Technical museums, trade schools and plant makers want to show how a contractor's bottom-dump bucket works, with real sand, gravel and wet concrete. They need a working model that one person can carry to a bench hoist. It is filled at one place, hoisted, set down where the load is wanted, and lets the load out through its floor on the next lift. There is only the hoist rope: nobody may have to reach under or touch the bucket to make it dump. One hand then makes it ready for the next load.

It should look like contractors' ironwork of about 1900, with its joints and moving parts open to view. It is used indoors and out, gets wet and gritty, and is hosed down. It is never lifted over people.

A small model-engineering shop makes 60 a year. It cannot pay for hardened press tooling, and two fitters assemble everything at the bench.

| Need | Target or limit |
|---|---|
| Capacity, level with the rim | at least 4.5 litres |
| Proof lift | 1.25 times a full load of wet concrete (2.4 kg/litre), no permanent set |
| Empty mass | at most 5.5 kg |
| Size standing ready, floor shut (carrying case) | at most 250 x 250 x 370 mm high |
| Hoist hook to fit | 12 mm round section |
| Clear opening while dumping | at least 80 mm |
| Gaps in the shut floor | at most 1 mm |
| Making it ready to dump | by slackening the rope only |
| Hand force to reset, hanging empty | at most 25 N |
| Works cost | at most 900 euros, tooling recovered in two years |

The designer's answer:

**What the bucket must carry**

A body of 162 x 178 mm with its rim 210 mm above the ground holds about 5.1 litres. Brimful of concrete that is 12.2 kg, or 120 N; a quarter more is 150 N. With 47 N of bucket, the hoist pulls about 200 N, or 100 N at each end. There are three load cases: carrying with the floor shut, standing full on a slack rope, and hanging from the latch as the floor opens.

**A floor that the load holds shut**

1. *Two doors in a shallow V.* A single flap 162 mm wide must swing 60 degrees to clear 80 mm, and its edge then hangs 140 mm below its hinge. Two doors sloping 23 degrees open by 34 degrees, clear about 105 mm, and their meeting edges drop only 20 mm.

2. *The hoist pulls the doors, not the body.* A catch between the doors would need its own trip, and something else to close them. Instead, a sliding bail lifts four links, and these pull the doors up against the body. For a load W, the links close each door with 0.54 W x 47.7 mm = 26 W. The load opens it with 0.5 W x 47.4 mm = 24 W. Both grow together, so a level fill of any weight keeps the floor shut, and the body's weight adds to the closing side.

3. *Feet on the doors, with toes.* On a slack rope the links do nothing, so the ground must hold the doors. Each door carries 84 N on its feet. With soles reaching in to 14 mm from the middle, this acts about 45 mm inside the door's pivot: 3.8 Nm against about 3 Nm from the full load. Soles that began 30 mm from the middle would give 2.5 Nm and leave the rest to friction.

**One rope that also works the latch**

4. *A latch that the sinking bail engages.* A trip cord is simpler, but needs a second hand. Here a slack rope lets the bail sink 39 mm. A catch pin on each leg pushes a hook aside, and the weight of the handle swings the hook back over it. On the next lift the bail rises 5 mm and is caught. The body now hangs from the hooks, and the link pins can drop 34 mm until the slots in the bail stop them. The load opens the doors.

5. *Hooks that pull shut.* The throat lies over the hook's pivot and its roof is undercut 8 degrees, so the load draws the hook onto the pin. The nose slopes 59 degrees. I estimate that the bail, at 4.3 N, needs 2.5 N to push past at a friction of 0.45, and 3.7 N at 0.63.

6. *One handle for both hooks.* It is a U of S355 bar, 9 x 3 mm, so both hooks leave together. It swings 32 degrees between stop pins. A heavier bar would use up the bail's margin for latching.

**A light box with strong ends**

7. *1.5 mm sheet, doubled where the pins are.* The shell's sheet weighs about 1.4 kg. At 3 mm, even without doublers, the bucket would reach about 5.6 kg, over the limit. So only the ends get a 2 mm doubler, which carries the latch pivot and two door pivots.

8. *Two U-shaped halves, riveted.* A closed box cannot come off a press brake; two halves can. Welded seams would need fewer pieces, but rivets give the period look.

9. *Bands at rim and foot.* The top band is 12 x 4 mm, the bottom band 12 x 3 mm. The bottom band's V is the doors' seat. Its rivets lie flush outside, because the links and door arms pass close by.

10. *A crown on edge.* The crown bends under 100 N x 74 mm = 7.4 Nm. A flat 17.5 x 6 mm bar would let each leg swing in about 1.3 mm at the link pins, more than its 0.75 mm of end play. At the same weight, 8 x 13 mm on edge gives 0.3 mm. The legs stay flat, 17.5 x 6 mm, to leave metal beside their 8.2 mm slots. The crown is a shallow arch: a half circle above the guides would bring the bucket to about 379 mm, too high for the 370 mm case.

11. *A lip under the joint.* The doors leave 0.8 mm between them. A strip under one door closes this, and its flange slopes down so that the doors can part.

**Making 60 a year without press tools**

A press tool costs thousands and would have only 120 buckets to pay for it. The cost limit therefore settles the processes.

- Shell halves, doublers, doors, lip and guides: DC01 sheet, laser cut, and bent where they need it. They need one thickness each, and holes clear of the bends.
- Bands: S235. The top band is bent flat bar, the bottom bands are laser cut and bent. The shell is drilled through the clamped bands, so their holes match.
- Bail, lifting eye, links, door hangers and feet: investment cast steel from six wax dies. They have bosses, flares and cranks too tight to bend; the hanger's crank is 4 mm high in 3.5 mm bar. The castings that span the body get 0.75 mm of end play on each face, for their scatter.
- Hooks: 8 mm S235 plate, cut and milled, with reamed hubs.
- Handle: 3 mm S355, laser cut and bent. Pivot pads: 4 mm S235, laser cut.
- Pins, pivots and rods: turned S235, soft enough to peen. Their shoulders set the end play.
- Bought: 142 solid rivets in two diameters, 3 and 4 mm, and eight large washers to ISO 7093.

**Assembly, from the shell outward**

1. Lap the shell halves, rivet the seams, and peen in the four stop pins.
2. Fit the doublers with 14 of the 22 rivets in each. The other eight would block the inner links, which lie 0.3 mm off the wall.
3. Rivet on the top band, then the bottom bands.
4. Close the eye hot round the crown and weld it. Add catch pins, links and link pins.
5. Bring the bail over the body, put in the remaining doubler rivets, and rivet on the guides.
6. Build each door with its hanger and feet, and one with the lip. Hang both, and dress the shell's edge to them. Peen the door pivots inside.
7. Pass the rods through links and feet, and peen them over washers.
8. Rivet the handle to the hooks, slide in the pivot pads, and fit the latch on its two pivots.
9. Paint the whole bucket, and oil its pivots.

**Check against the brief**

| Target | Verdict |
|---|---|
| Capacity 4.5 litres | Met: 5.1 litres |
| Proof lift | To be tested at 150 N. The latch pivot is the hardest-worked pin: with 100 N at the hook's outer face, its 6 mm tail sees 100 x 19.8 / 21.2 = 93 MPa at the wall |
| Mass 5.5 kg | Met: 4.8 kg, or 5.0 kg with the oak block inside |
| 250 x 250 x 370 mm | Met: about 200 x 224 x 333 mm, handle down and bail up |
| 12 mm hook | Met, with 10 mm free under it |
| Opening 80 mm | About 105 mm while the load presses, a third of that once empty. How little load still holds 80 mm is to be worked out |
| Gaps 1 mm | As drawn, 0.15 mm along the sides, up to 0.8 mm where the seams step inward; the 0.8 mm joint is covered. Whether bending and riveting keep within the last 0.2 mm must be gauged on the first bucket |
| Ready by slack rope | To be tested; the margin is thin at a friction of 0.63 |
| Reset 25 N | To be tested; estimated 9 to 18 N |
| Cost 900 euros | Not costed. Laser-cut sheet, wax dies, two rivet sizes and pieces shared by both ends serve it. Before release, price pieces and labour, with the six dies spread over 120 buckets |
| Wet, grit, hosing down | Not shown: moving faces rub off their paint, and hosing takes the oil. The pivots must be oiled again after each hosing. Cycle a gritty, hosed bucket and see that the hooks still fall |

**Trade-offs and open points**

- Once empty, the doors sink back to about a third of their opening, so sticky remains may need a shake. That means touching the bucket, so this point stays open: the doors need something to keep them apart until reset.
- The floor is meant for sand, gravel and stiff concrete, not water. The brief asks for wet concrete: if its grout weeps out in a trial, the joints need seals.
- If one hook jams, I expect the handle to start yielding at about 100 N.
- The bail and hangers have 1.5 mm of end play in all, so they will rattle a little.

**What I do not accept**

The latch engages at every landing, also where the bucket is filled, and the load drops there unless the handle is held up for the first 15 mm of that lift. So each bucket comes with a sawn oak block, 40 x 40 x 150 mm. After that landing, one hand lifts the grip and stands the block under its middle, on the same level as the feet. This holds the handle about 28 degrees up, and the hooks clear the catch pins from 22. The body stays on the ground until the bail has risen its full 39 mm, so the hooks stay open for long enough. The block is then left behind, and cannot hinder the dump.

The block travels inside the bucket and adds 0.2 kg, which makes 5.0 kg in all. The model below shows the bucket without it. Whoever forgets the block still drops the load where it was filled. That isn't solved: the latch needs a hold-off of its own for filling, or the buyer must agree to the block, and I have no answer yet.

design.py (build123d, millimetres) builds the pieces and their assembly, and ends with product, the parts list, where each made piece names the folder of its shop programs.

FILE: design.py
"""Riveted bottom-dump bucket: the sliding bail holds two doors shut, and lets them fall when it is latched down."""
from math import atan2, cos, degrees, dist, radians, sin, tan

from build123d import *


# Body. The ends carry the linkage and the sides the seams; "out" is measured from the face of an end.
HALF_W, HALF_L, RIM = 81, 89, 210
SHEET, CORNER = 1.5, 8
V_Z, SLOPE = 6, 23  # point and slope of the door seat
EDGE_UP = 0.15  # the shell's lower edge follows the shut doors all round
LAP, JOGGLE = 14, 8
DOUBLER_T, DOUBLER_X, DOUBLER_TOP = 2, 59, 197.5
DOUBLER_EAR_X, DOUBLER_EAR_Z, DOUBLER_FOOT = 70, (65, 105, 115), 45  # ears for the door pivots
TOP_T, BOTTOM_T, BAND_H, BUTT = 4, 3, 12, 0.6
BAND_KNEE, BAND_SIDE_Z, BAND_JOINT = (71, 77), 42.5, 77  # the band's sides stand clear of the doors' swing
GUIDE_T, GUIDE_R, GUIDE_X = 2, 1, 25  # no thicker, for its tight bends

# Rivets
RIVET, SMALL_RIVET, RIVET_PLAY = 4, 3, 0.2
HEAD_D, HEAD_H = 1.75, 0.6  # times the shank
TOP_END_X = [23 * i for i in range(-3, 4)]
TOP_SIDE_Y = [-19 if i == 3 else 21.5 * (i - 3.5) for i in range(8)]  # one steps aside for the joggle
BOTTOM_END_X = [24 * (i - 2.5) for i in range(6)]
BOTTOM_SIDE_Y = [-70, -45, -20, 20, 45, 70]
SEAM_Z = [65 + 17 * i for i in range(8)]
GUIDE_RIVET_X = 16.5
COLUMN_X, COLUMN_PITCH, HIGH_ROW_Z, LOW_ROW_Z = 49, 28, 187, 53  # of the doubler's rivets
COLUMN = [(COLUMN_X, HIGH_ROW_Z - COLUMN_PITCH * i) for i in range(4)]
FIELD_PAIRS = [(COLUMN_X / 2, HIGH_ROW_Z), *COLUMN[:3], (18, 149), (46, LOW_ROW_Z)]
PIVOT_PAIRS = [COLUMN[3], (37.5, 85), (59, 97.5), (53.5, 69)]
ODD_RIVETS = [(0, HIGH_ROW_Z), (28, LOW_ROW_Z)]  # none opposite, where the inner link sweeps the wall

# Pins
PLAY, SPAN_PLAY = 0.3, 0.75  # between faces that move; on each face of the castings that span the body
BORE, PIN_PLAY, TIP_PLAY, TAIL_D = 8, 0.25, 0.1, 6
TIP_HEAD, TAIL_HEAD = (0.7, 1), (1.5, 1.6)  # peened ends: overhang, height
WASHER, HOOK_WASHER = (5.3, 15, 1), (6.4, 18, 1.6)  # ISO 7093 M5 and M6: bore, outside, thickness
LATCH_Z, LINK_PIN_Z, CATCH_Z = 124.5, 105.5, 177.5
PIVOT_X, PIVOT_Z, PIVOT_HEAD_D, PIVOT_HEAD_H = 60, 83.5, 14, 1.5
CATCH_D, CATCH_L = 7, 8.5
PAD_W, PAD_T = 14, 4  # behind the bail's leg, under the latch pivot's shoulder
STOP_D, STOP_L, STOP_Y = 9, 18, 55  # pins in the side wall, on which the handle stops squarely
SUNK_HEAD = 11  # of the link pin, behind the inner link
STROKE, HANG = 39, 19  # a latched catch pin hangs HANG above the latch pivot

# Bail and lifting eye
LEG_W, LEG_T, SLOT_W, LEG_FOOT, LEG_TOP, NECK_Z = 17.5, 6, 8.2, 96, 235, 248
CROWN_Z, CROWN_R, CROWN_H, CROWN_T = 303, 450, 13, 8
CROWN_ARC, SHOULDER, SHOULDER_R, BAIL_EDGE = 7, [(103, 265), (93.5, 285.5)], 31, 1.2  # the shoulder's back as y, z; its inside radius
COLLAR_Y, COLLAR_L, COLLAR_WALL, COLLAR_Z, COLLAR_EDGE = 23, 13, 2.5, (286.5, 305), 2.5
EYE_BAR, EYE_APEX, EYE_SPREAD, EYE_R = 6.5, 332.5, 20, 7

# Latch
HOOK_T, TAIL_T, HUB_R, HOOK_EDGE, HOOK_FILLET, THROAT_PLAY = 8, 4, 10, 1.5, 3.5, 0.5
HORN = [(9.6, -2.5, 0), (17.5, 17.5, 8), (3, 32, 9), (12.5, 62, 2)]  # its back and tip as they stand when latched: x, y, radius
BEAK, NOSE_Y, NOSE_R, UNDERCUT = 5, 33, 30, 8  # the nose leads the catch pin in; the throat's roof dips, so that the load keeps it shut
HANDLE_UP, SWING = 14, 32  # slope of the raised handle, and its fall
HANDLE_W, HANDLE_T, HANDLE_OFF, HANDLE_R = 9, 3, 10.5, 7
HANDLE_KINK, HANDLE_TOE, TAPER_END, GRIP_W = 36, 12, 78, 7  # the arms close in toward the body, and taper to the grip
HANDLE_START, HANDLE_RIVETS, TAIL_END, HANDLE_REACH = 11, (16, 25), 30, 88
HANDLE_BOW = 22  # room for the fingers

# Links
LINK_W, LINK_T, BOSS_T, LINK_EDGE, CRANK_R, FLARE_R = 9.5, 4, 5.5, 0.8, 6, 15
EYE_D, INNER_EYE_D = 15, 20
INNER_CRANK, OUTER_CRANK = (39, 53), (48, 59)

# Doors, measured from the point of the V: s up the slope, n square to it
DOOR_W, DOOR_HALF, DOOR_T, DOOR_GAP = 93, 93, 2, 0.8  # the lip door ends DOOR_GAP short of the point
LIP_W, LIP_LAP, LIP_BEND = 26, 6, 15  # the lip's flange is a ramp, on which the plain door's edge closes
LIP_S, LIP_Y = 15, [-75, -25, 25, 75]
ARM_W, ARM_T, ARM_R, ARM_LEAN, ARM_CRANK, ARM_BOSS_D, ARM_BOSS_T = 10.5, 3.5, 1, 22, (18, 22), 17, 5
HANGER_Y = [54 * (i - 1.5) for i in range(4)]
FOOT_Y, FOOT_W, FOOT_T, FOOT_X, FOOT_TAB, FOOT_EDGE = 67, 16, 3.5, 90, 67, 0.8
FOOT_PAD, NOSE_RIVET_S, TAB_RIVET_S = (28, 44, 56), 51, 73  # where the foot meets the door
TOE_X = 14  # the soles reach so far in that the floor shuts the loaded doors without friction
ROD_X, ROD_DROP = 36.5, 5.5
ROD_D, ROD_BORE = 8, 8.3  # the lower link pins are the ends of a rod of bright bar under each door

# Sizes that follow
PIN_D, WALL = BORE - PIN_PLAY, SHEET + DOUBLER_T
HOLE, SMALL_HOLE, TAIL_HOLE = (d + RIVET_PLAY for d in (RIVET, SMALL_RIVET, TAIL_D))
TOP_Z, BOTTOM_Z = RIM - BAND_H / 2, BAND_SIDE_Z + BAND_H / 2
LEG_IN = PLAY + LINK_T + SPAN_PLAY
LEG_OUT = LEG_IN + LEG_T
FRONT = LEG_OUT + SPAN_PLAY  # back of the hooks and of the outer links
LINK_LOW = DOOR_HALF - HALF_L + SPAN_PLAY + PLAY  # back of the links' lower eyes
LATCH_SHOULDER, PIN_SHOULDER, ROD_SHOULDER = FRONT + HOOK_T + PLAY, FRONT + BOSS_T + PLAY, LINK_LOW + BOSS_T + PLAY
DROP = CATCH_Z - LATCH_Z - HANG  # of the bail when it hangs in the hooks
SIN, COS, TAN = (f(radians(SLOPE)) for f in (sin, cos, tan))
PIVOT_S, PIVOT_N = PIVOT_X * COS + (PIVOT_Z - V_Z) * SIN, (PIVOT_Z - V_Z) * COS - PIVOT_X * SIN
CORNER_EDGE = [(a, V_Z + EDGE_UP + (HALF_W - CORNER + CORNER * sin(radians(a))) * TAN) for a in range(0, 91, 15)]  # angle round a corner, z
END_Z, SIDE_Z = CORNER_EDGE[0][1], CORNER_EDGE[-1][1]  # of the lower edge, where it leaves the end and along the sides
ARM_SKEW = tan(radians(SLOPE - ARM_LEAN))
HANGER_S = PIVOT_S - (PIVOT_N + DOOR_T) * ARM_SKEW
ROD_Z = V_Z + ROD_X * TAN - (DOOR_T + ROD_DROP) / COS
LINK_L, LINK_LEAN = dist((0, LINK_PIN_Z), (ROD_X, ROD_Z)), degrees(atan2(ROD_X, LINK_PIN_Z - ROD_Z))
HANDLE_Y, HANDLE_TOP = HALF_L + FRONT + TAIL_T + HANDLE_T / 2, HANDLE_OFF + HANDLE_W / 2
STOP_REACH = HANDLE_REACH + HANDLE_BOW * (1 - STOP_Y / (HANDLE_Y - HANDLE_TOE)) + HANDLE_T / 2
STOP_Z = [LATCH_Z + STOP_REACH * sin(radians(slope)) + edge * cos(radians(slope)) + side * STOP_D / 2
          for slope, edge, side in ((HANDLE_UP, HANDLE_TOP, 1), (HANDLE_UP - SWING, HANDLE_TOP - GRIP_W, -1))]
END = Plane.XZ.offset(HALF_L).location  # x, z, out
DOOR = Pos(0, 0, V_Z) * Rot(0, -SLOPE, 0)  # s, y, n
BOTH = [Rot(Z=0), Rot(Z=180)]
UP = (Align.CENTER, Align.CENTER, Align.MIN)


def mirrored(half):
    """Points, followed by their mirror images across x = 0."""
    return half + [(-x, *rest) for x, *rest in half[::-1]]


# Bent pieces: centre line, thickness, inside radii
MID_X, MID_Y = HALF_W - SHEET / 2, HALF_L - SHEET / 2
OUTER_SHELL = mirrored([(-MID_X, LAP / 2), (-MID_X, -MID_Y)]), SHEET, [CORNER - SHEET] * 2
INNER_SHELL = (mirrored([(SHEET - MID_X, LAP / 2), (SHEET - MID_X, -LAP / 2 - PLAY), (-MID_X, -LAP / 2 - JOGGLE), (-MID_X, -MID_Y)]),
               SHEET, [SHEET] * 2 + [CORNER - SHEET] * 2 + [SHEET] * 2)
TOP_X, TOP_Y, LOW_X, LOW_Y = (half + t / 2 for t in (TOP_T, BOTTOM_T) for half in (HALF_W, HALF_L))
TOP_BAND = [(-TOP_X, -BUTT / 2), (-TOP_X, -TOP_Y), (TOP_X, -TOP_Y), (TOP_X, TOP_Y), (-TOP_X, TOP_Y), (-TOP_X, BUTT / 2)], TOP_T, [CORNER] * 4
BOTTOM_BAND = [(-LOW_X, BAND_JOINT - BUTT), (-LOW_X, -LOW_Y), (LOW_X, -LOW_Y), (LOW_X, -BAND_JOINT)], BOTTOM_T, [BOTTOM_T] * 2
CHEEK, EAR = LEG_W / 2 + PLAY + GUIDE_T / 2, TOP_T + GUIDE_T / 2
GUIDE = mirrored([(-GUIDE_X, EAR), (-CHEEK, EAR), (-CHEEK, FRONT + GUIDE_T / 2)]), GUIDE_T, [GUIDE_R] * 4
HANDLE_ARM = [(-HANDLE_START, HANDLE_Y), (-HANDLE_KINK, HANDLE_Y), (-HANDLE_REACH, HANDLE_Y - HANDLE_TOE)]
HANDLE = [*[(x, -y) for x, y in HANDLE_ARM], (-HANDLE_REACH - HANDLE_BOW, 0), *HANDLE_ARM[::-1]], HANDLE_T, [HANDLE_R] * 5
LIP_KNEE = Vector(DOOR_GAP - SHEET / 2 * tan(radians(LIP_BEND / 2)), -SHEET / 2)
LIP = [LIP_KNEE + Vector(-LIP_LAP, 0).rotate(Axis.Z, -LIP_BEND), LIP_KNEE, (LIP_W, -SHEET / 2)], SHEET, [SHEET]


def on_end(x, z, out=0):
    return END * Pos(x, z, out)


def on_side(sign, y, z, out=0):
    return Pos(sign * (HALF_W + out), y, z) * Rot(Y=sign * 90)


def on_door(s, n):
    """x and z of a point of the right-hand door."""
    return s * COS - n * SIN, V_Z + s * SIN + n * COS


# Rivets and studs; a place lies on the outer face of the stack, with z pointing out
FIELD_RIVETS, PIVOT_RIVETS = ODD_RIVETS + mirrored(FIELD_PAIRS), mirrored(PIVOT_PAIRS)
DOUBLER_RIVETS = FIELD_RIVETS + PIVOT_RIVETS
STUDS = [(0, LATCH_Z), *mirrored([(PIVOT_X, PIVOT_Z)])]
SEAM_PLACES = [on_side(s, 0, z) for s in (-1, 1) for z in SEAM_Z]
TOP_PLACES = [t * on_end(x, TOP_Z, TOP_T) for t in BOTH for x in TOP_END_X] + [on_side(s, y, TOP_Z, TOP_T) for s in (-1, 1) for y in TOP_SIDE_Y]
BOTTOM_PLACES = ([on_end(x, V_Z + abs(x) * TAN + BAND_H / 2 / COS, BOTTOM_T) for x in BOTTOM_END_X]
                 + [on_side(-1, y, BOTTOM_Z, BOTTOM_T) for y in BOTTOM_SIDE_Y])
GUIDE_PLACES = [t * on_end(s * GUIDE_RIVET_X, TOP_Z, TOP_T + GUIDE_T) for t in BOTH for s in (-1, 1)]
STOP_PLACES = [on_side(-1, s * STOP_Y, z) for z in STOP_Z for s in (-1, 1)]
HANGER_RIVETS = [(HANGER_S, y) for y in HANGER_Y]
DOOR_RIVETS = HANGER_RIVETS + [(NOSE_RIVET_S, s * FOOT_Y) for s in (-1, 1)]
FOOT_RIVETS = [(TAB_RIVET_S, s * FOOT_Y) for s in (-1, 1)]
LIP_RIVETS = [(LIP_S, y) for y in LIP_Y]


def strip(path, t, radii):
    """The edge of a bent strip."""
    with BuildSketch() as edge:
        with BuildLine():
            FilletPolyline(*path, radius=[r + t / 2 for r in radii])
        trace(line_width=t)
    return edge.sketch


def rounded(corners):
    """A polygon from (x, y, radius) corners."""
    with BuildSketch() as shape:
        with BuildLine():
            Polyline(*[c[:2] for c in corners], close=True)
        make_face()
        for x, y, r in corners:
            if r:
                fillet(shape.vertices().sort_by_distance((x, y, 0))[0], r)
    return shape.sketch


def sharp(part):
    """The edges at which two faces meet at more than 45 degrees."""
    normals = {}
    for face in part.faces():
        for edge in face.edges():
            normals.setdefault(edge, []).append(face.normal_at(edge @ 0.5))
    return [edge for edge, pair in normals.items() if pair[0].get_angle(pair[-1]) > 45]


def shell_holes(inner):
    """Places of a shell half's holes, by diameter: those cut in the flat, and those drilled through the clamped bands."""
    turn = BOTH[not inner]
    cut = {HOLE: SEAM_PLACES + [on_end(*p) for p in DOUBLER_RIVETS], TAIL_HOLE: [on_end(*p) for p in STUDS] + [turn * p for p in STOP_PLACES]}
    drilled = {HOLE: [turn * p for p in TOP_PLACES], SMALL_HOLE: [t * p for t in BOTH for p in BOTTOM_PLACES] + GUIDE_PLACES}
    return [{d: [p for p in places if p.position.Y < LAP / 2] for d, places in holes.items()} for holes in (cut, drilled)]


def corner_cut():
    """Below the shell's edge at one corner, square to the sheet."""
    with BuildPart() as cut:
        for angle, z in CORNER_EDGE:
            with BuildSketch(Plane.XZ.rotated((0, 0, angle - 90))):
                with Locations((CORNER, 0)):
                    Rectangle(CORNER, z, align=(Align.CENTER, Align.MIN))
        loft(ruled=True)
    return Pos(HALF_W - CORNER, CORNER - HALF_L) * cut.part


def make_shell_half(inner):
    """One end and half of each side; the inner half is joggled to lap inside the outer one."""
    corner = corner_cut()
    with BuildPart() as shell:
        extrude(strip(*(INNER_SHELL if inner else OUTER_SHELL)), RIM, dir=(0, 0, 1))
        with BuildSketch(Plane.XZ):
            Polygon((0, 0), (HALF_W - CORNER, 0), (HALF_W - CORNER, END_Z), (0, V_Z + EDGE_UP), align=None)
            mirror(about=Plane.YZ)
        extrude(amount=HALF_L, both=True, mode=Mode.SUBTRACT)
        Box(2 * HALF_W, 2 * (HALF_L - CORNER), SIDE_Z, align=UP, mode=Mode.SUBTRACT)
        add([corner, corner.mirror(Plane.YZ)], mode=Mode.SUBTRACT)
        for holes in shell_holes(inner):
            for d, places in holes.items():
                with Locations(*places):
                    Hole(d / 2, 2 * TOP_T)
    return shell.part


def make_doubler():
    low, high, waist = DOUBLER_EAR_Z
    half = [(DOUBLER_X, DOUBLER_FOOT, 3), (DOUBLER_EAR_X, low, 3), (DOUBLER_EAR_X, high, 3), (DOUBLER_X, waist, 3), (DOUBLER_X, DOUBLER_TOP, 1)]
    with BuildPart() as doubler:
        extrude(rounded(mirrored(half)), DOUBLER_T, dir=(0, 0, 1))
        with Locations(*DOUBLER_RIVETS):
            Hole(HOLE / 2)
        with Locations(*STUDS):
            Hole(TAIL_HOLE / 2)
    return doubler.part


def make_top_band():
    """An open ring of flat bar, which springs onto the shell; its ends butt between two rivets."""
    with BuildPart() as band:
        extrude(Pos(Z=RIM) * strip(*TOP_BAND), BAND_H, dir=(0, 0, -1))
        with Locations(*TOP_PLACES):
            CounterSinkHole(HOLE / 2, HEAD_D * RIVET / 2, 2 * TOP_T, 90)
        with Locations(*GUIDE_PLACES):
            Hole(SMALL_HOLE / 2, 2 * TOP_T)
    return band.part


BAND_LOWER = [(0, V_Z), (BAND_KNEE[0], V_Z + BAND_KNEE[0] * TAN), (BAND_KNEE[1], BAND_SIDE_Z)]
BAND_UPPER = [(x, z + BAND_H / COS) for x, z in BAND_LOWER[:2]] + [(BAND_KNEE[1], BAND_SIDE_Z + BAND_H)]


def make_bottom_band():
    """The V of one end, and one side; the two bands butt near opposite corners."""
    with BuildPart() as band:
        extrude(strip(*BOTTOM_BAND), RIM, dir=(0, 0, 1))
        with BuildSketch(Plane.XZ):
            Polygon(*BAND_LOWER, (HALF_L, BAND_SIDE_Z), (HALF_L, BAND_SIDE_Z + BAND_H), *BAND_UPPER[::-1], align=None)
            mirror(about=Plane.YZ)
        extrude(amount=RIM, both=True, mode=Mode.INTERSECT)
        with Locations(*BOTTOM_PLACES):
            CounterSinkHole(SMALL_HOLE / 2, HEAD_D * SMALL_RIVET / 2, 2 * BOTTOM_T, 90)
    return band.part


def make_guide():
    with BuildPart() as guide:
        extrude(Plane.XZ * strip(*GUIDE), BAND_H / 2, both=True)
        with GridLocations(2 * GUIDE_RIVET_X, 0, 2, 1):
            Hole(SMALL_HOLE / 2, FRONT)
    return guide.part


def make_pivot_pad():
    """Gives the latch pivot a wide foot on the wall."""
    with BuildPart() as pad:
        with BuildSketch():
            RectangleRounded(PAD_W, PAD_W, PAD_T)
        extrude(amount=PAD_T)
        Hole(TAIL_HOLE / 2)
    return pad.part


def slot():
    """Its ends stop the link pin below and the latch pivot above."""
    top = LATCH_Z + STROKE
    with BuildSketch() as shape:
        with Locations((0, (top + LINK_PIN_Z) / 2)):
            SlotOverall(top - LINK_PIN_Z + PIN_D + TIP_PLAY, SLOT_W, rotation=90)
    return shape.sketch


def make_bail(pierced=True):
    """Deep at the crown, flat at the legs."""
    leg_y, centre = HALF_L + LEG_OUT, (0, CROWN_Z - CROWN_R)
    with BuildPart() as bail:
        with BuildSketch(Plane.YZ):
            with BuildLine():
                crown = CenterArc(centre, CROWN_R, 90 - CROWN_ARC, CROWN_ARC)
                leg = Polyline(crown @ 1, (0, 0), (leg_y, 0), (leg_y, RIM + STROKE))  # flat as far as it enters the guide
                Spline(leg @ 1, *SHOULDER, crown @ 0, tangents=((0, 1), crown % 0), tangent_scalars=(1, 1))
            make_face()
            mirror(about=Plane.YZ)
            with BuildSketch(mode=Mode.SUBTRACT) as room:
                with Locations(centre):
                    Circle(CROWN_R - CROWN_H)
                Rectangle(2 * (HALF_L + LEG_IN), 2 * CROWN_Z, mode=Mode.INTERSECT)
                fillet(room.vertices().group_by(Axis.Y)[-1], SHOULDER_R)
        extrude(amount=LEG_W, both=True)
        half = [(LEG_W / 2, LEG_FOOT, 8), (LEG_W / 2, LEG_TOP, 8), (CROWN_T / 2, NECK_Z, 12), (CROWN_T / 2, 2 * RIM, 0)]
        extrude(Plane.XZ * rounded(mirrored(half)), RIM, both=True, mode=Mode.INTERSECT)
        fillet(sharp(bail.part), BAIL_EDGE)
        if pierced:
            extrude(Plane.XZ * slot(), RIM, both=True, mode=Mode.SUBTRACT)
            with Locations(on_end(0, CATCH_Z)):
                Hole(TAIL_HOLE / 2, 2 * RIM)
    return bail.part


def make_lifting_eye():
    """Cast with two forks, which are closed hot round the crown, welded shut under it and welded to it."""
    low, top = COLLAR_Z
    wide, root = CROWN_T + 2 * COLLAR_WALL, (EYE_SPREAD, EYE_APEX - EYE_SPREAD)
    with BuildPart() as eye:
        with BuildSketch(Plane((0, COLLAR_Y, top))) as seat:
            RectangleRounded(wide, COLLAR_L, COLLAR_EDGE)
        with BuildSketch(Plane((0, COLLAR_Y - 0.5, top + 4), x_dir=(1, 0, 0), z_dir=(0, -0.4, 1))):
            RectangleRounded(EYE_BAR + 2.5, EYE_BAR + 3, 3)
        with BuildSketch(Plane((0, *root), x_dir=(1, 0, 0), z_dir=(0, -1, 1))) as bar:
            RectangleRounded(EYE_BAR, EYE_BAR, 3)
        loft()
        extrude(seat.sketch, low - top)
        fillet(eye.edges().group_by(Axis.Z)[0], COLLAR_EDGE - 0.5)
        mirror(about=Plane.XZ)
        with BuildLine(Plane.YZ):
            FilletPolyline(root, (0, EYE_APEX), (-root[0], root[1]), radius=EYE_R)
        sweep(bar.sketch)
        with BuildSketch(Plane.YZ):
            with Locations((0, CROWN_Z - CROWN_R)):
                Circle(CROWN_R)
                Circle(CROWN_R - CROWN_H, mode=Mode.SUBTRACT)
        extrude(amount=CROWN_T / 2, both=True, mode=Mode.SUBTRACT)
    return eye.part


def hook_outline():
    """Hub, horn and tail; the tail points to -x."""
    low, high = HANDLE_TOP - HANDLE_W, HANDLE_TOP
    r, dip = CATCH_D / 2, tan(radians(UNDERCUT))
    roof, root = HANG + r / cos(radians(UNDERCUT)), r + THROAT_PLAY  # of the throat
    with BuildSketch() as outline:
        with Locations(Rot(Z=HANDLE_UP - SWING)):
            add(rounded([*HORN, (-BEAK, NOSE_Y, NOSE_R), (-BEAK, roof - BEAK * dip, 2), (root, roof + root * dip, r), (root, 0, 0)]))
        Circle(HUB_R)
        add(rounded([(-TAIL_END, low, 2), (-HANDLE_RIVETS[0], low, 4), (0, -HUB_R + 1, 0), (0, 0, 0), (-HANDLE_START + 2, high, 2), (-TAIL_END, high, 2)]))
        edges = outline.face().outer_wire().order_edges()
        fillet([outline.vertices().sort_by_distance(a @ 1)[0] for a, b in zip(edges, [*edges[1:], edges[0]]) if (a % 1).get_angle(b % 0) > 1], HOOK_FILLET)
    return outline.sketch

def make_hook(far):
    with BuildPart() as hook:
        extrude(hook_outline(), HOOK_T, dir=(0, 0, 1))
        fillet(hook.edges().group_by(Axis.Z)[-1], HOOK_EDGE)
        with Locations((PLAY - HANDLE_START, 0, TAIL_T)):
            Box(TAIL_END, RIM, HOOK_T, align=(Align.MAX, Align.CENTER, Align.MIN), mode=Mode.SUBTRACT)  # seat of the handle
        Hole(BORE / 2)
        with Locations(*[(-x, HANDLE_OFF) for x in HANDLE_RIVETS]):
            Hole(SMALL_HOLE / 2)
    return hook.part.mirror(Plane.YZ) if far else hook.part


def make_handle():
    with BuildPart() as handle:
        extrude(strip(*HANDLE), HANDLE_W / 2, both=True)
        with BuildSketch(Plane.XZ.shift_origin((0, 0, -HANDLE_W / 2))):
            Polygon((-HANDLE_KINK, 0), (-TAPER_END, HANDLE_W - GRIP_W), (-RIM, HANDLE_W - GRIP_W), (-RIM, 0), align=None)
        extrude(amount=RIM, both=True, mode=Mode.SUBTRACT)
        with Locations(*[Pos(X=-x) * Rot(X=90) for x in HANDLE_RIVETS]):
            Hole(SMALL_HOLE / 2, RIM)
    return handle.part


def make_link(inner, pierced=True):
    """Along x from its upper eye, z out from the end. The inner link lies behind the bail's leg, the outer one in front."""
    back, crank = (PLAY, INNER_CRANK) if inner else (FRONT, OUTER_CRANK)
    path = [(x, out + LINK_T / 2) for x, out in [(-INNER_EYE_D, back), (crank[0], back), (crank[1], LINK_LOW), (LINK_L + EYE_D, LINK_LOW)]]
    with BuildPart() as link:
        with BuildSketch() as outline:
            Rectangle(LINK_L, LINK_W, align=(Align.MIN, Align.CENTER))
            Circle(INNER_EYE_D / 2 if inner else EYE_D / 2 - PLAY)
            with Locations((LINK_L, 0)):
                Circle(EYE_D / 2 - PLAY)
            fillet([v for v in outline.vertices() if abs(v.Y) > 1], FLARE_R)
        extrude(amount=2 * FRONT)
        extrude(Plane.XZ * strip(path, LINK_T, [CRANK_R] * 2), INNER_EYE_D, both=True, mode=Mode.INTERSECT)
        fillet(sharp(link.part), LINK_EDGE)
        if not inner:
            with Locations((0, 0, back)):
                Cylinder(EYE_D / 2, BOSS_T, align=UP)
        with Locations((LINK_L, 0, LINK_LOW)):
            Cylinder(EYE_D / 2, BOSS_T, align=UP)
            if pierced:
                Hole(ROD_BORE / 2)
        if pierced:
            Hole(BORE / 2)
        if pierced and inner:
            with Locations(Pos(Z=back) * Rot(X=180)):
                CounterSinkHole(BORE / 2, SUNK_HEAD / 2 + 2 * PLAY, LINK_T, 90)
    return link.part


def make_door(lipped):
    """Its rivets lie flush, so that the load slides off."""
    with BuildPart() as door:
        with BuildSketch(Plane.XY.shift_origin((DOOR_W, 0, 0))):
            RectangleRounded(DOOR_W - DOOR_GAP * lipped, 2 * DOOR_HALF, 1, align=(Align.MAX, Align.CENTER))
        extrude(amount=-DOOR_T)
        with Locations(*DOOR_RIVETS, *FOOT_RIVETS, *LIP_RIVETS * lipped):
            CounterSinkHole(SMALL_HOLE / 2, HEAD_D * SMALL_RIVET / 2, counter_sink_angle=90)
    return door.part


def make_lip():
    """Covers the joint between the doors from below."""
    with BuildPart() as lip:
        extrude(Plane.XZ * strip(*LIP), DOOR_HALF, both=True)
        with Locations(*LIP_RIVETS):
            Hole(SMALL_HOLE / 2)
    return lip.part


ARM_EYES = [Pos(PIVOT_S, s * (HALF_L + SPAN_PLAY), PIVOT_N) * Rot(X=-s * 90) for s in (-1, 1)]


def make_hanger(pierced=True):
    """Runs under the door and rises to its pivots, cranked round the bottom band."""
    inside, outside = HALF_L + SPAN_PLAY + PLAY + ARM_T / 2, DOOR_HALF + ARM_R + ARM_T / 2
    half = [(inside, PIVOT_N), (inside, ARM_CRANK[1]), (outside, ARM_CRANK[0]), (outside, -DOOR_T - ARM_T / 2)]
    corners = [(-1, -ARM_W), (1, -ARM_W), (1, PIVOT_N), (-1, PIVOT_N)]
    with BuildPart() as hanger:
        extrude(Plane.YZ * strip(mirrored(half), ARM_T, [ARM_R] * 6), DOOR_W, dir=(1, 0, 0))
        with BuildSketch(Plane.XZ):
            Polygon(*[(PIVOT_S + (n - PIVOT_N) * ARM_SKEW + s * ARM_W / 2, n) for s, n in corners], align=None)
        extrude(amount=RIM, both=True, mode=Mode.INTERSECT)
        with Locations(*ARM_EYES):
            Cylinder(ARM_BOSS_D / 2, ARM_BOSS_T, align=UP)
        fillet([e for e in sharp(hanger.part) if e.center().Z < PIVOT_N - ARM_BOSS_D], LINK_EDGE)
        if pierced:
            with Locations(*ARM_EYES):
                Hole(BORE / 2, 2 * ARM_BOSS_T)
            with Locations(*HANGER_RIVETS):
                Hole(SMALL_HOLE / 2, 2 * ARM_T)
    return hanger.part


FOOT_SEATS = [(TAB_RIVET_S, ARM_T + FOOT_T), (NOSE_RIVET_S, FOOT_T)]  # s, thickness
FOOT_HOLES = [(Pos(on_door(s, -DOOR_T)) * Rot(Z=SLOPE) * Rot(X=-90), t) for s, t in FOOT_SEATS]


def make_foot(pierced=True):
    """A wedge-shaped loop, sketched in the bucket's x and z. Its tab steps over the hanger, and its nose carries the link rod."""
    pad, tab = -DOOR_T, -DOOR_T - ARM_T  # under the door, under the hanger
    step, back = HANGER_S - ARM_W / 2 - SPAN_PLAY, HANGER_S + ARM_W / 2 + FOOT_T
    top = [(back, tab, 1), (step, tab, 1), (step, pad, 1), (FOOT_TAB, pad, 1), (FOOT_TAB, tab - FOOT_T, 1), (back - FOOT_T - 1.5, tab - FOOT_T, 4)]
    nose = [(FOOT_PAD[1], pad - FOOT_T, 1.5), (FOOT_PAD[2], pad - FOOT_T, 1), (FOOT_PAD[2], pad, 1), (FOOT_PAD[0], pad, 1)]
    top, nose = ([(*on_door(s, n), r) for s, n, r in corners] for corners in (top, nose))
    sole = [(FOOT_X - FOOT_T, FOOT_T, 2), (ROD_X + 6, FOOT_T, 2)]
    toe = [(ROD_X - 7, FOOT_T + 1, 4), (TOE_X, FOOT_T - 0.5, 1), (TOE_X, 0, 1)]
    with BuildPart() as foot:
        extrude(rounded([(FOOT_X, 0, 4), *top, *sole, *nose, *toe]), FOOT_W / 2, both=True)
        fillet(sharp(foot.part), FOOT_EDGE)
        if pierced:
            with Locations((ROD_X, ROD_Z)):
                Hole(ROD_BORE / 2)
            for place, t in FOOT_HOLES:
                with Locations(place):
                    Hole(SMALL_HOLE / 2, t + 1)
    return foot.part


def peened(d, z, head, way):
    """(radius, z) of a pin's end, spread over the face at z."""
    over, high = head
    return [(d / 2, z), (d / 2 + over, z), (d / 2 + over, z + way * high / 2), (d / 2 - over, z + way * high)][::way]


def tip(d, z, washer):
    """A pin's shoulder at z, and its end peened over a washer."""
    thin = washer[0] - TIP_PLAY
    return [(d / 2, z), (thin / 2, z), *peened(thin, z + washer[2], TIP_HEAD, 1)]


def tail(d, z, grip):
    """A pin's shoulder at z, and its tail peened behind the grip."""
    return [*peened(TAIL_D, z - grip, TAIL_HEAD, -1), (TAIL_D / 2, z), (d / 2, z)]


def cap(d, z, high, edge):
    return [(d / 2, z), (d / 2, z + high - edge), (d / 2 - edge, z + high)]


PIVOT_SHOULDER, ROD_END = ARM_BOSS_T + 2 * SPAN_PLAY, tip(ROD_D, HALF_L + ROD_SHOULDER, WASHER)
PINS = {  # (radius, out)
    "Latch pivot": tail(PIN_D, PAD_T, PAD_T + WALL) + tip(PIN_D, LATCH_SHOULDER, HOOK_WASHER),
    "Door pivot": tail(PIN_D, 0, WALL) + [(PIN_D / 2, PIVOT_SHOULDER)] + cap(PIVOT_HEAD_D, PIVOT_SHOULDER, PIVOT_HEAD_H, 0.7),
    "Catch pin": tail(CATCH_D, LEG_OUT, LEG_T) + cap(CATCH_D, LEG_OUT, CATCH_L, 0.5)[1:],
    "Stop pin": tail(STOP_D, 0, SHEET) + cap(STOP_D, 0, STOP_L, 1)[1:],
    "Link pin": [(SUNK_HEAD / 2, PLAY), (SUNK_HEAD / 2, 2 * PLAY), (PIN_D / 2, 2 * PLAY + (SUNK_HEAD - PIN_D) / 2)] + tip(PIN_D, PIN_SHOULDER, WASHER),
    "Link rod": [(r, -z) for r, z in ROD_END[::-1]] + ROD_END,
}


def make_pin(profile):
    with BuildPart() as pin:
        with BuildSketch(Plane.XZ):
            Polygon((0, profile[0][1]), *profile, (0, profile[-1][1]), align=None)
        revolve(axis=Axis.Z)
    return pin.part


def make_washer(bore, d, t):
    with BuildPart() as washer:
        Cylinder(d / 2, t, align=UP)
        Hole(bore / 2)
    return washer.part


def make_rivet(d, grip, flush):
    """As closed, from z = 0 to -grip; a flush one fills a countersink at z = 0."""
    r, high = HEAD_D * d / 2, HEAD_H * d
    ball = (r * r + high * high) / (2 * high)
    with BuildPart() as rivet:
        with BuildSketch(Plane.XZ):
            with BuildLine():
                Polyline((r, 0), (d / 2, d / 2 - r if flush else 0), (d / 2, -grip), (r, -grip))
                RadiusArc((r, -grip), (0, -grip - high), ball)
                if flush:
                    Polyline((0, -grip - high), (0, 0), (r, 0))
                else:
                    Line((0, -grip - high), (0, high))
                    RadiusArc((0, high), (r, 0), ball)
            make_face()
        revolve(axis=Axis.Z)
    return rivet.part


RIVETS = {  # shank, grip, flush outside
    "Doubler rivet": (RIVET, WALL, False), "Seam rivet": (RIVET, 2 * SHEET, False),
    "Top band rivet": (RIVET, TOP_T + SHEET, True), "Bottom band rivet": (SMALL_RIVET, BOTTOM_T + SHEET, True),
    "Guide rivet": (SMALL_RIVET, GUIDE_T + TOP_T + SHEET, False), "Handle rivet": (SMALL_RIVET, HANDLE_T + TAIL_T, False),
    "Door rivet": (SMALL_RIVET, DOOR_T + ARM_T, True), "Foot rivet": (SMALL_RIVET, DOOR_T + ARM_T + FOOT_T, True),
    "Lip rivet": (SMALL_RIVET, DOOR_T + SHEET, True),
}

if __name__ == "__main__":
    ends, doors = [t * END for t in BOTH], [t * DOOR for t in BOTH]
    latch = Pos(Z=LATCH_Z) * Rot(Y=HANDLE_UP) * Pos(Z=HANDLE_OFF)
    pin = {name: make_pin(profile) for name, profile in PINS.items()}
    rivet = {name: make_rivet(*sizes) for name, sizes in RIVETS.items()}
    doubler, bottom_band, guide, hanger, foot = make_doubler(), make_bottom_band(), make_guide(), make_hanger(), make_foot()
    inner_link, outer_link, pad, washer, hook_washer = make_link(True), make_link(False), make_pivot_pad(), make_washer(*WASHER), make_washer(*HOOK_WASHER)

    assembly = Compound(children=[
        BOTH[0] * make_shell_half(True),  # Inner shell half-1
        BOTH[1] * make_shell_half(False),  # Outer shell half-1
        *[e * Pos(Z=-WALL) * doubler for e in ends],  # Doubler
        Location() * make_top_band(),  # Top band-1
        *[t * bottom_band for t in BOTH],  # Bottom band
        *[e * Pos(Y=TOP_Z) * guide for e in ends],  # Bail guide
        Location() * make_bail(),  # Bail-1
        Location() * make_lifting_eye(),  # Lifting eye-1
        *[e * Pos(Y=CATCH_Z) * pin["Catch pin"] for e in ends],  # Catch pin
        *[e * Pos(Y=LATCH_Z) * pin["Latch pivot"] for e in ends],  # Latch pivot
        *[e * Pos(Y=LATCH_Z) * pad for e in ends],  # Pivot pad
        *[p * pin["Stop pin"] for p in STOP_PLACES],  # Stop pin
        ends[0] * Pos(0, LATCH_Z, FRONT) * Rot(Z=-HANDLE_UP) * make_hook(False),  # Near hook-1
        ends[1] * Pos(0, LATCH_Z, FRONT) * Rot(Z=HANDLE_UP) * make_hook(True),  # Far hook-1
        latch * make_handle(),  # Handle-1
        *[e * Pos(0, LATCH_Z, LATCH_SHOULDER) * hook_washer for e in ends],  # Hook washer
        *[e * Pos(Y=LINK_PIN_Z) * pin["Link pin"] for e in ends],  # Link pin
        *[e * Pos(Y=LINK_PIN_Z) * Rot(Z=-90 - LINK_LEAN) * inner_link for e in ends],  # Inner link
        *[e * Pos(Y=LINK_PIN_Z) * Rot(Z=-90 + LINK_LEAN) * outer_link for e in ends],  # Outer link
        *[e * Pos(0, LINK_PIN_Z, PIN_SHOULDER) * washer for e in ends],  # Pin washer
        doors[0] * make_door(False),  # Plain door-1
        doors[1] * make_door(True),  # Lip door-1
        doors[1] * Pos(Z=-DOOR_T) * make_lip(),  # Lip-1
        *[d * hanger for d in doors],  # Door hanger
        *[t * Pos(Y=s * FOOT_Y) * Rot(X=90) * foot for t in BOTH for s in (-1, 1)],  # Foot
        *[t * Pos(ROD_X, 0, ROD_Z) * Rot(X=90) * pin["Link rod"] for t in BOTH],  # Link rod
        *[t * Pos(ROD_X, 0, ROD_Z) * Rot(X=a) * Pos(Z=HALF_L + ROD_SHOULDER) * washer for t in BOTH for a in (90, -90)],  # Rod washer
        *[e * Pos(s * PIVOT_X, PIVOT_Z) * pin["Door pivot"] for e in ends for s in (-1, 1)],  # Door pivot
        *[e * Pos(p) * rivet["Doubler rivet"] for p in DOUBLER_RIVETS for e in ends],  # Doubler rivet
        *[p * rivet["Seam rivet"] for p in SEAM_PLACES],  # Seam rivet
        *[p * rivet["Top band rivet"] for p in TOP_PLACES],  # Top band rivet
        *[t * p * rivet["Bottom band rivet"] for t in BOTH for p in BOTTOM_PLACES],  # Bottom band rivet
        *[p * rivet["Guide rivet"] for p in GUIDE_PLACES],  # Guide rivet
        *[latch * Pos(X=-x) * Rot(X=a) * Pos(Z=HANDLE_Y + HANDLE_T / 2) * rivet["Handle rivet"] for a in (90, -90) for x in HANDLE_RIVETS],  # Handle rivet
        *[d * Pos(p) * rivet["Door rivet"] for d in doors for p in DOOR_RIVETS],  # Door rivet
        *[d * Pos(p) * rivet["Foot rivet"] for d in doors for p in FOOT_RIVETS],  # Foot rivet
        *[doors[1] * Pos(p) * rivet["Lip rivet"] for p in LIP_RIVETS],  # Lip rivet
    ])

    def copies(name, last, first=1):
        return [f"{name}-{i}" for i in range(first, last + 1)]

    def put(names, way, travel=30):
        return {"put": names.split(", ") if isinstance(names, str) else names, "from": way, "travel": travel}

    def rivet_steps(name, places, first=1):
        """One step for each wall, from outside; a rivet that is closed flush goes in from inside."""
        walls = {}
        for i, place in enumerate(places, first):
            walls.setdefault(tuple(round(-v if RIVETS[name][2] else v) for v in place.z_axis.direction), []).append(f"{name}-{i}")
        return [put(names, way) for way, names in walls.items()]

    def door_pieces(i):
        """Of the right-hand door (1) or the left-hand one (2): plates, their rivets, feet, their rivets."""
        plates = ["Plain door-1", "Door hanger-1"] if i == 1 else ["Lip door-1", "Door hanger-2", "Lip-1"]
        rivets = copies("Door rivet", len(DOOR_RIVETS) * i, len(DOOR_RIVETS) * (i - 1) + 1)
        return (plates, rivets[:-2] + copies("Lip rivet", len(LIP_RIVETS) * (i - 1)),
                copies("Foot", 2 * i, 2 * i - 1), rivets[-2:] + copies("Foot rivet", 2 * i, 2 * i - 1))

    def door_steps(i, s):
        """The feet's rivets come in through the side of the loop, where a stake backs them as they are closed on top."""
        (plate, hanger, *lip), rivets, feet, foot_rivets = door_pieces(i)
        below, outward = [s * SIN, 0, -COS], [s * COS, 0, SIN]
        steps = [{"put": [plate]}, put(hanger, outward), *[put(name, below) for name in lip], put(rivets, below), put(feet, below),
                 {"put": foot_rivets, "path": [[12 * v for v in below], [0, FOOT_W, 0], [30 * v for v in below]]}]
        return [{"group": f"door {i}", "steps": steps}, put(f"@door {i}", outward, 120)]

    PAINT = "#322f2b paint"  # the pieces come primed; the bucket is painted whole after the last rivet and pin are closed, and its pivots oiled
    X, Y, Z, NEAR = [1, 0, 0], [0, 1, 0], [0, 0, 1], [0, -1, 0]
    MATERIALS = {
        "mild steel S235": ["Top band", "Bottom band", "Near hook", "Far hook", "Pivot pad", *PINS],
        "structural steel S355": ["Handle"],
        "steel DC01": ["Inner shell half", "Outer shell half", "Doubler", "Bail guide", "Plain door", "Lip door", "Lip"],
        "cast steel": ["Bail", "Lifting eye", "Inner link", "Outer link", "Door hanger", "Foot"],
    }
    pieces = {name: {"folder": name.lower().replace(" ", "_"), "material": material, "finish": PAINT} for material, names in MATERIALS.items() for name in names}
    for name in [*PINS, "Lifting eye"]:
        pieces[name]["set"] = True
    for name, (d, grip, flush) in RIVETS.items():
        pieces[name] = {"bought": f"solid rivet {d} x {grip:g} grip, round head, closed flush" if flush else f"RIVET {d}x{grip:g}", "set": flush, "material": "mild steel", "finish": PAINT}
    for name, size in {"Pin washer": "M5, 15 x 1", "Rod washer": "M5, 15 x 1", "Hook washer": "M6, 18 x 1.6"}.items():
        pieces[name] = {"bought": f"large washer ISO7093 {size}", "material": "mild steel", "finish": PAINT}
    LINKS = [("near inner link", "near pin", "left door", -1, -1), ("near outer link", "near pin", "right door", 1, -1),
             ("far inner link", "far pin", "right door", 1, 1), ("far outer link", "far pin", "left door", -1, 1)]

    product = {
        "name": "Bottom-dump bucket",
        "yearly": 60,
        "pieces": pieces,
        "bodies": {
            "body": ["Inner shell half-1"],
            "bail": ["Bail-1", "Lifting eye-1", *copies("Catch pin", 2)],
            "latch": ["Handle-1", "Near hook-1", "Far hook-1", *copies("Handle rivet", 4)],
            "near pin": ["Link pin-1", "Pin washer-1"], "far pin": ["Link pin-2", "Pin washer-2"],
            "near inner link": ["Inner link-1"], "near outer link": ["Outer link-1"],
            "far inner link": ["Inner link-2"], "far outer link": ["Outer link-2"],
            "right door": [*sum(door_pieces(1), []), "Link rod-1", *copies("Rod washer", 2)],
            "left door": [*sum(door_pieces(2), []), "Link rod-2", *copies("Rod washer", 4, 3)],
        },
        "joins": [
            ["Lifting eye-1", "Bail-1", "crimp"], ["Lifting eye-1", "Bail-1", "weld"],  # TIG, across each butt and onto the crown
            *[[f"Stop pin-{i}", f"{half} shell half-1", "stake"] for i, half in enumerate(["Inner", "Outer"] * 2, 1)],
            *[[f"Catch pin-{i}", "Bail-1", "stake"] for i in (1, 2)],
            *[[f"Latch pivot-{i}", f"{held}-{i}", "stake"] for i in (1, 2) for held in ("Doubler", "Pivot pad", "Hook washer")],
            *[[f"Link pin-{i}", f"Pin washer-{i}", "stake"] for i in (1, 2)],
            *[[f"Door pivot-{i}", f"Doubler-{(i + 1) // 2}", "stake"] for i in range(1, 5)],
            *[[f"Link rod-{(i + 1) // 2}", f"Rod washer-{i}", "stake"] for i in range(1, 5)],
        ],
        "joints": [
            {"name": "bail", "type": "slide", "on": "body", "moves": "bail", "at": [0, 0, LATCH_Z], "axis": Z, "range": [-STROKE, 0], "holds_by": "posed"},
            {"name": "latch", "type": "hinge", "on": "body", "moves": "latch", "at": [0, 0, LATCH_Z], "axis": NEAR, "range": [0, SWING], "holds_by": "posed"},
            {"name": "dump", "type": "slide", "on": "body", "moves": "near pin", "at": [0, -HALF_L, LINK_PIN_Z], "axis": [0, 0, -1], "range": [0, DROP],
             "after": {"bail": -DROP, "latch": SWING}, "lifted": True, "holds_by": ["Link pin-1", "Bail-1"]},
            {"name": "far pin", "type": "slide", "on": "body", "moves": "far pin", "at": [0, HALF_L, LINK_PIN_Z], "axis": [0, 0, -1]},
            *[{"name": door, "type": "hinge", "on": "body", "moves": door, "at": [s * PIVOT_X, 0, PIVOT_Z], "axis": [0, -s, 0]} for door, s in (("right door", 1), ("left door", -1))],
            *[{"name": link, "type": "hinge", "on": top, "moves": link, "at": [0, e * HALF_L, LINK_PIN_Z], "axis": Y} for link, top, _, _, e in LINKS],
        ],
        "loops": [{"between": [link, door], "at": [s * ROD_X, e * (HALF_L + LINK_LOW), ROD_Z], "axis": Y} for link, _, door, s, e in LINKS],
        "stops": [
            {"joint": "bail", "at": 0, "between": ["Bail-1", "Link pin-1"]},
            {"joint": "bail", "at": -STROKE, "between": ["Bail-1", "Latch pivot-1"]},
            {"joint": "latch", "at": 0, "between": ["Handle-1", "Stop pin-1"]},
            {"joint": "latch", "at": SWING, "between": ["Handle-1", "Stop pin-3"]},
            {"joint": "dump", "at": 0, "between": ["Plain door-1", "Bottom band-1"]},
            {"joint": "dump", "at": DROP, "between": ["Link pin-1", "Bail-1"]},
        ],

        "order": [
            {"put": ["Inner shell half-1"]}, put("Outer shell half-1", Y), *rivet_steps("Seam rivet", SEAM_PLACES), put(copies("Stop pin", 4), [-1, 0, 0]),
            put(copies("Doubler", 2), Z, 170), *rivet_steps("Doubler rivet", ends * len(FIELD_RIVETS)),
            put("Top band-1", Z), *rivet_steps("Top band rivet", TOP_PLACES),
            put("Bottom band-1", NEAR, 180), put("Bottom band-2", Y, 180), *rivet_steps("Bottom band rivet", [t * p for t in BOTH for p in BOTTOM_PLACES]),
            {"group": "bail", "steps": [
                {"put": ["Bail-1"]}, put("Lifting eye-1", Z),
                *[step for i, out, inward in ((1, NEAR, Y), (2, Y, NEAR)) for step in (
                    put(f"Catch pin-{i}", out), put(f"Inner link-{i}", inward), put(f"Link pin-{i}", inward), put(f"Outer link-{i}", out), put(f"Pin washer-{i}", out))]]},
            put("@bail", X, 140), *rivet_steps("Doubler rivet", ends * len(PIVOT_RIVETS), 2 * len(FIELD_RIVETS) + 1),
            put("Bail guide-1", NEAR), put("Bail guide-2", Y), *rivet_steps("Guide rivet", GUIDE_PLACES),
            *door_steps(2, -1), *door_steps(1, 1),
            put(copies("Door pivot", 2), NEAR), put(copies("Door pivot", 4, 3), Y),
            put(copies("Link rod", 2), NEAR, 220), put("Rod washer-1, Rod washer-4", NEAR), put("Rod washer-2, Rod washer-3", Y),
            {"group": "latch", "steps": [{"put": ["Handle-1"]}, put("Near hook-1", Y), put("Far hook-1", NEAR), put(copies("Handle rivet", 2), NEAR), put(copies("Handle rivet", 4, 3), Y)]},
            *[{"put": [f"Pivot pad-{i}"], "path": [[20, 0, 0], [0, out, 0]]} for i, out in ((1, -30), (2, 30))],
            put("@latch", [-1, 0, 0], 130),
            put("Latch pivot-1", NEAR), put("Latch pivot-2", Y), put("Hook washer-1", NEAR), put("Hook washer-2", Y),
        ],
        "show": [
            {"move": {"latch": SWING}, "seconds": 0.4},
            {"move": {"bail": -4}, "seconds": 0.2}, {"move": {"bail": -16, "latch": 19}, "seconds": 0.3}, {"move": {"bail": -28, "latch": 11}, "seconds": 0.4},
            {"move": {"bail": -STROKE}, "seconds": 0.3}, {"move": {"latch": SWING}, "seconds": 0.3}, {"move": {"bail": -DROP}, "seconds": 0.3},
            {"move": {"dump": DROP}, "seconds": 1.5},  # the load opens the doors; once empty they sink back to a third of this
            {"move": {"bail": -DROP - 2}, "seconds": 0.3}, {"move": {"latch": 0}, "seconds": 0.5}, {"move": {"bail": 0, "dump": 0}, "seconds": 1.5},
        ],
        "carries": [{"on": ["Plain door-1", "Lip door-1"], "newtons": 150}],  # 5 litres of wet concrete, and a quarter more
        "spec": {
            "size": [196, 224, 333], "grams": 4800,
            "loads": [{"on": "Lifting eye-1", "newtons": 200, "way": Z, "at": [0, 0, EYE_APEX - EYE_BAR]}, {"joint": "latch", "newtons": 100}],  # the filled bucket; a hand against the stops
        },
    }
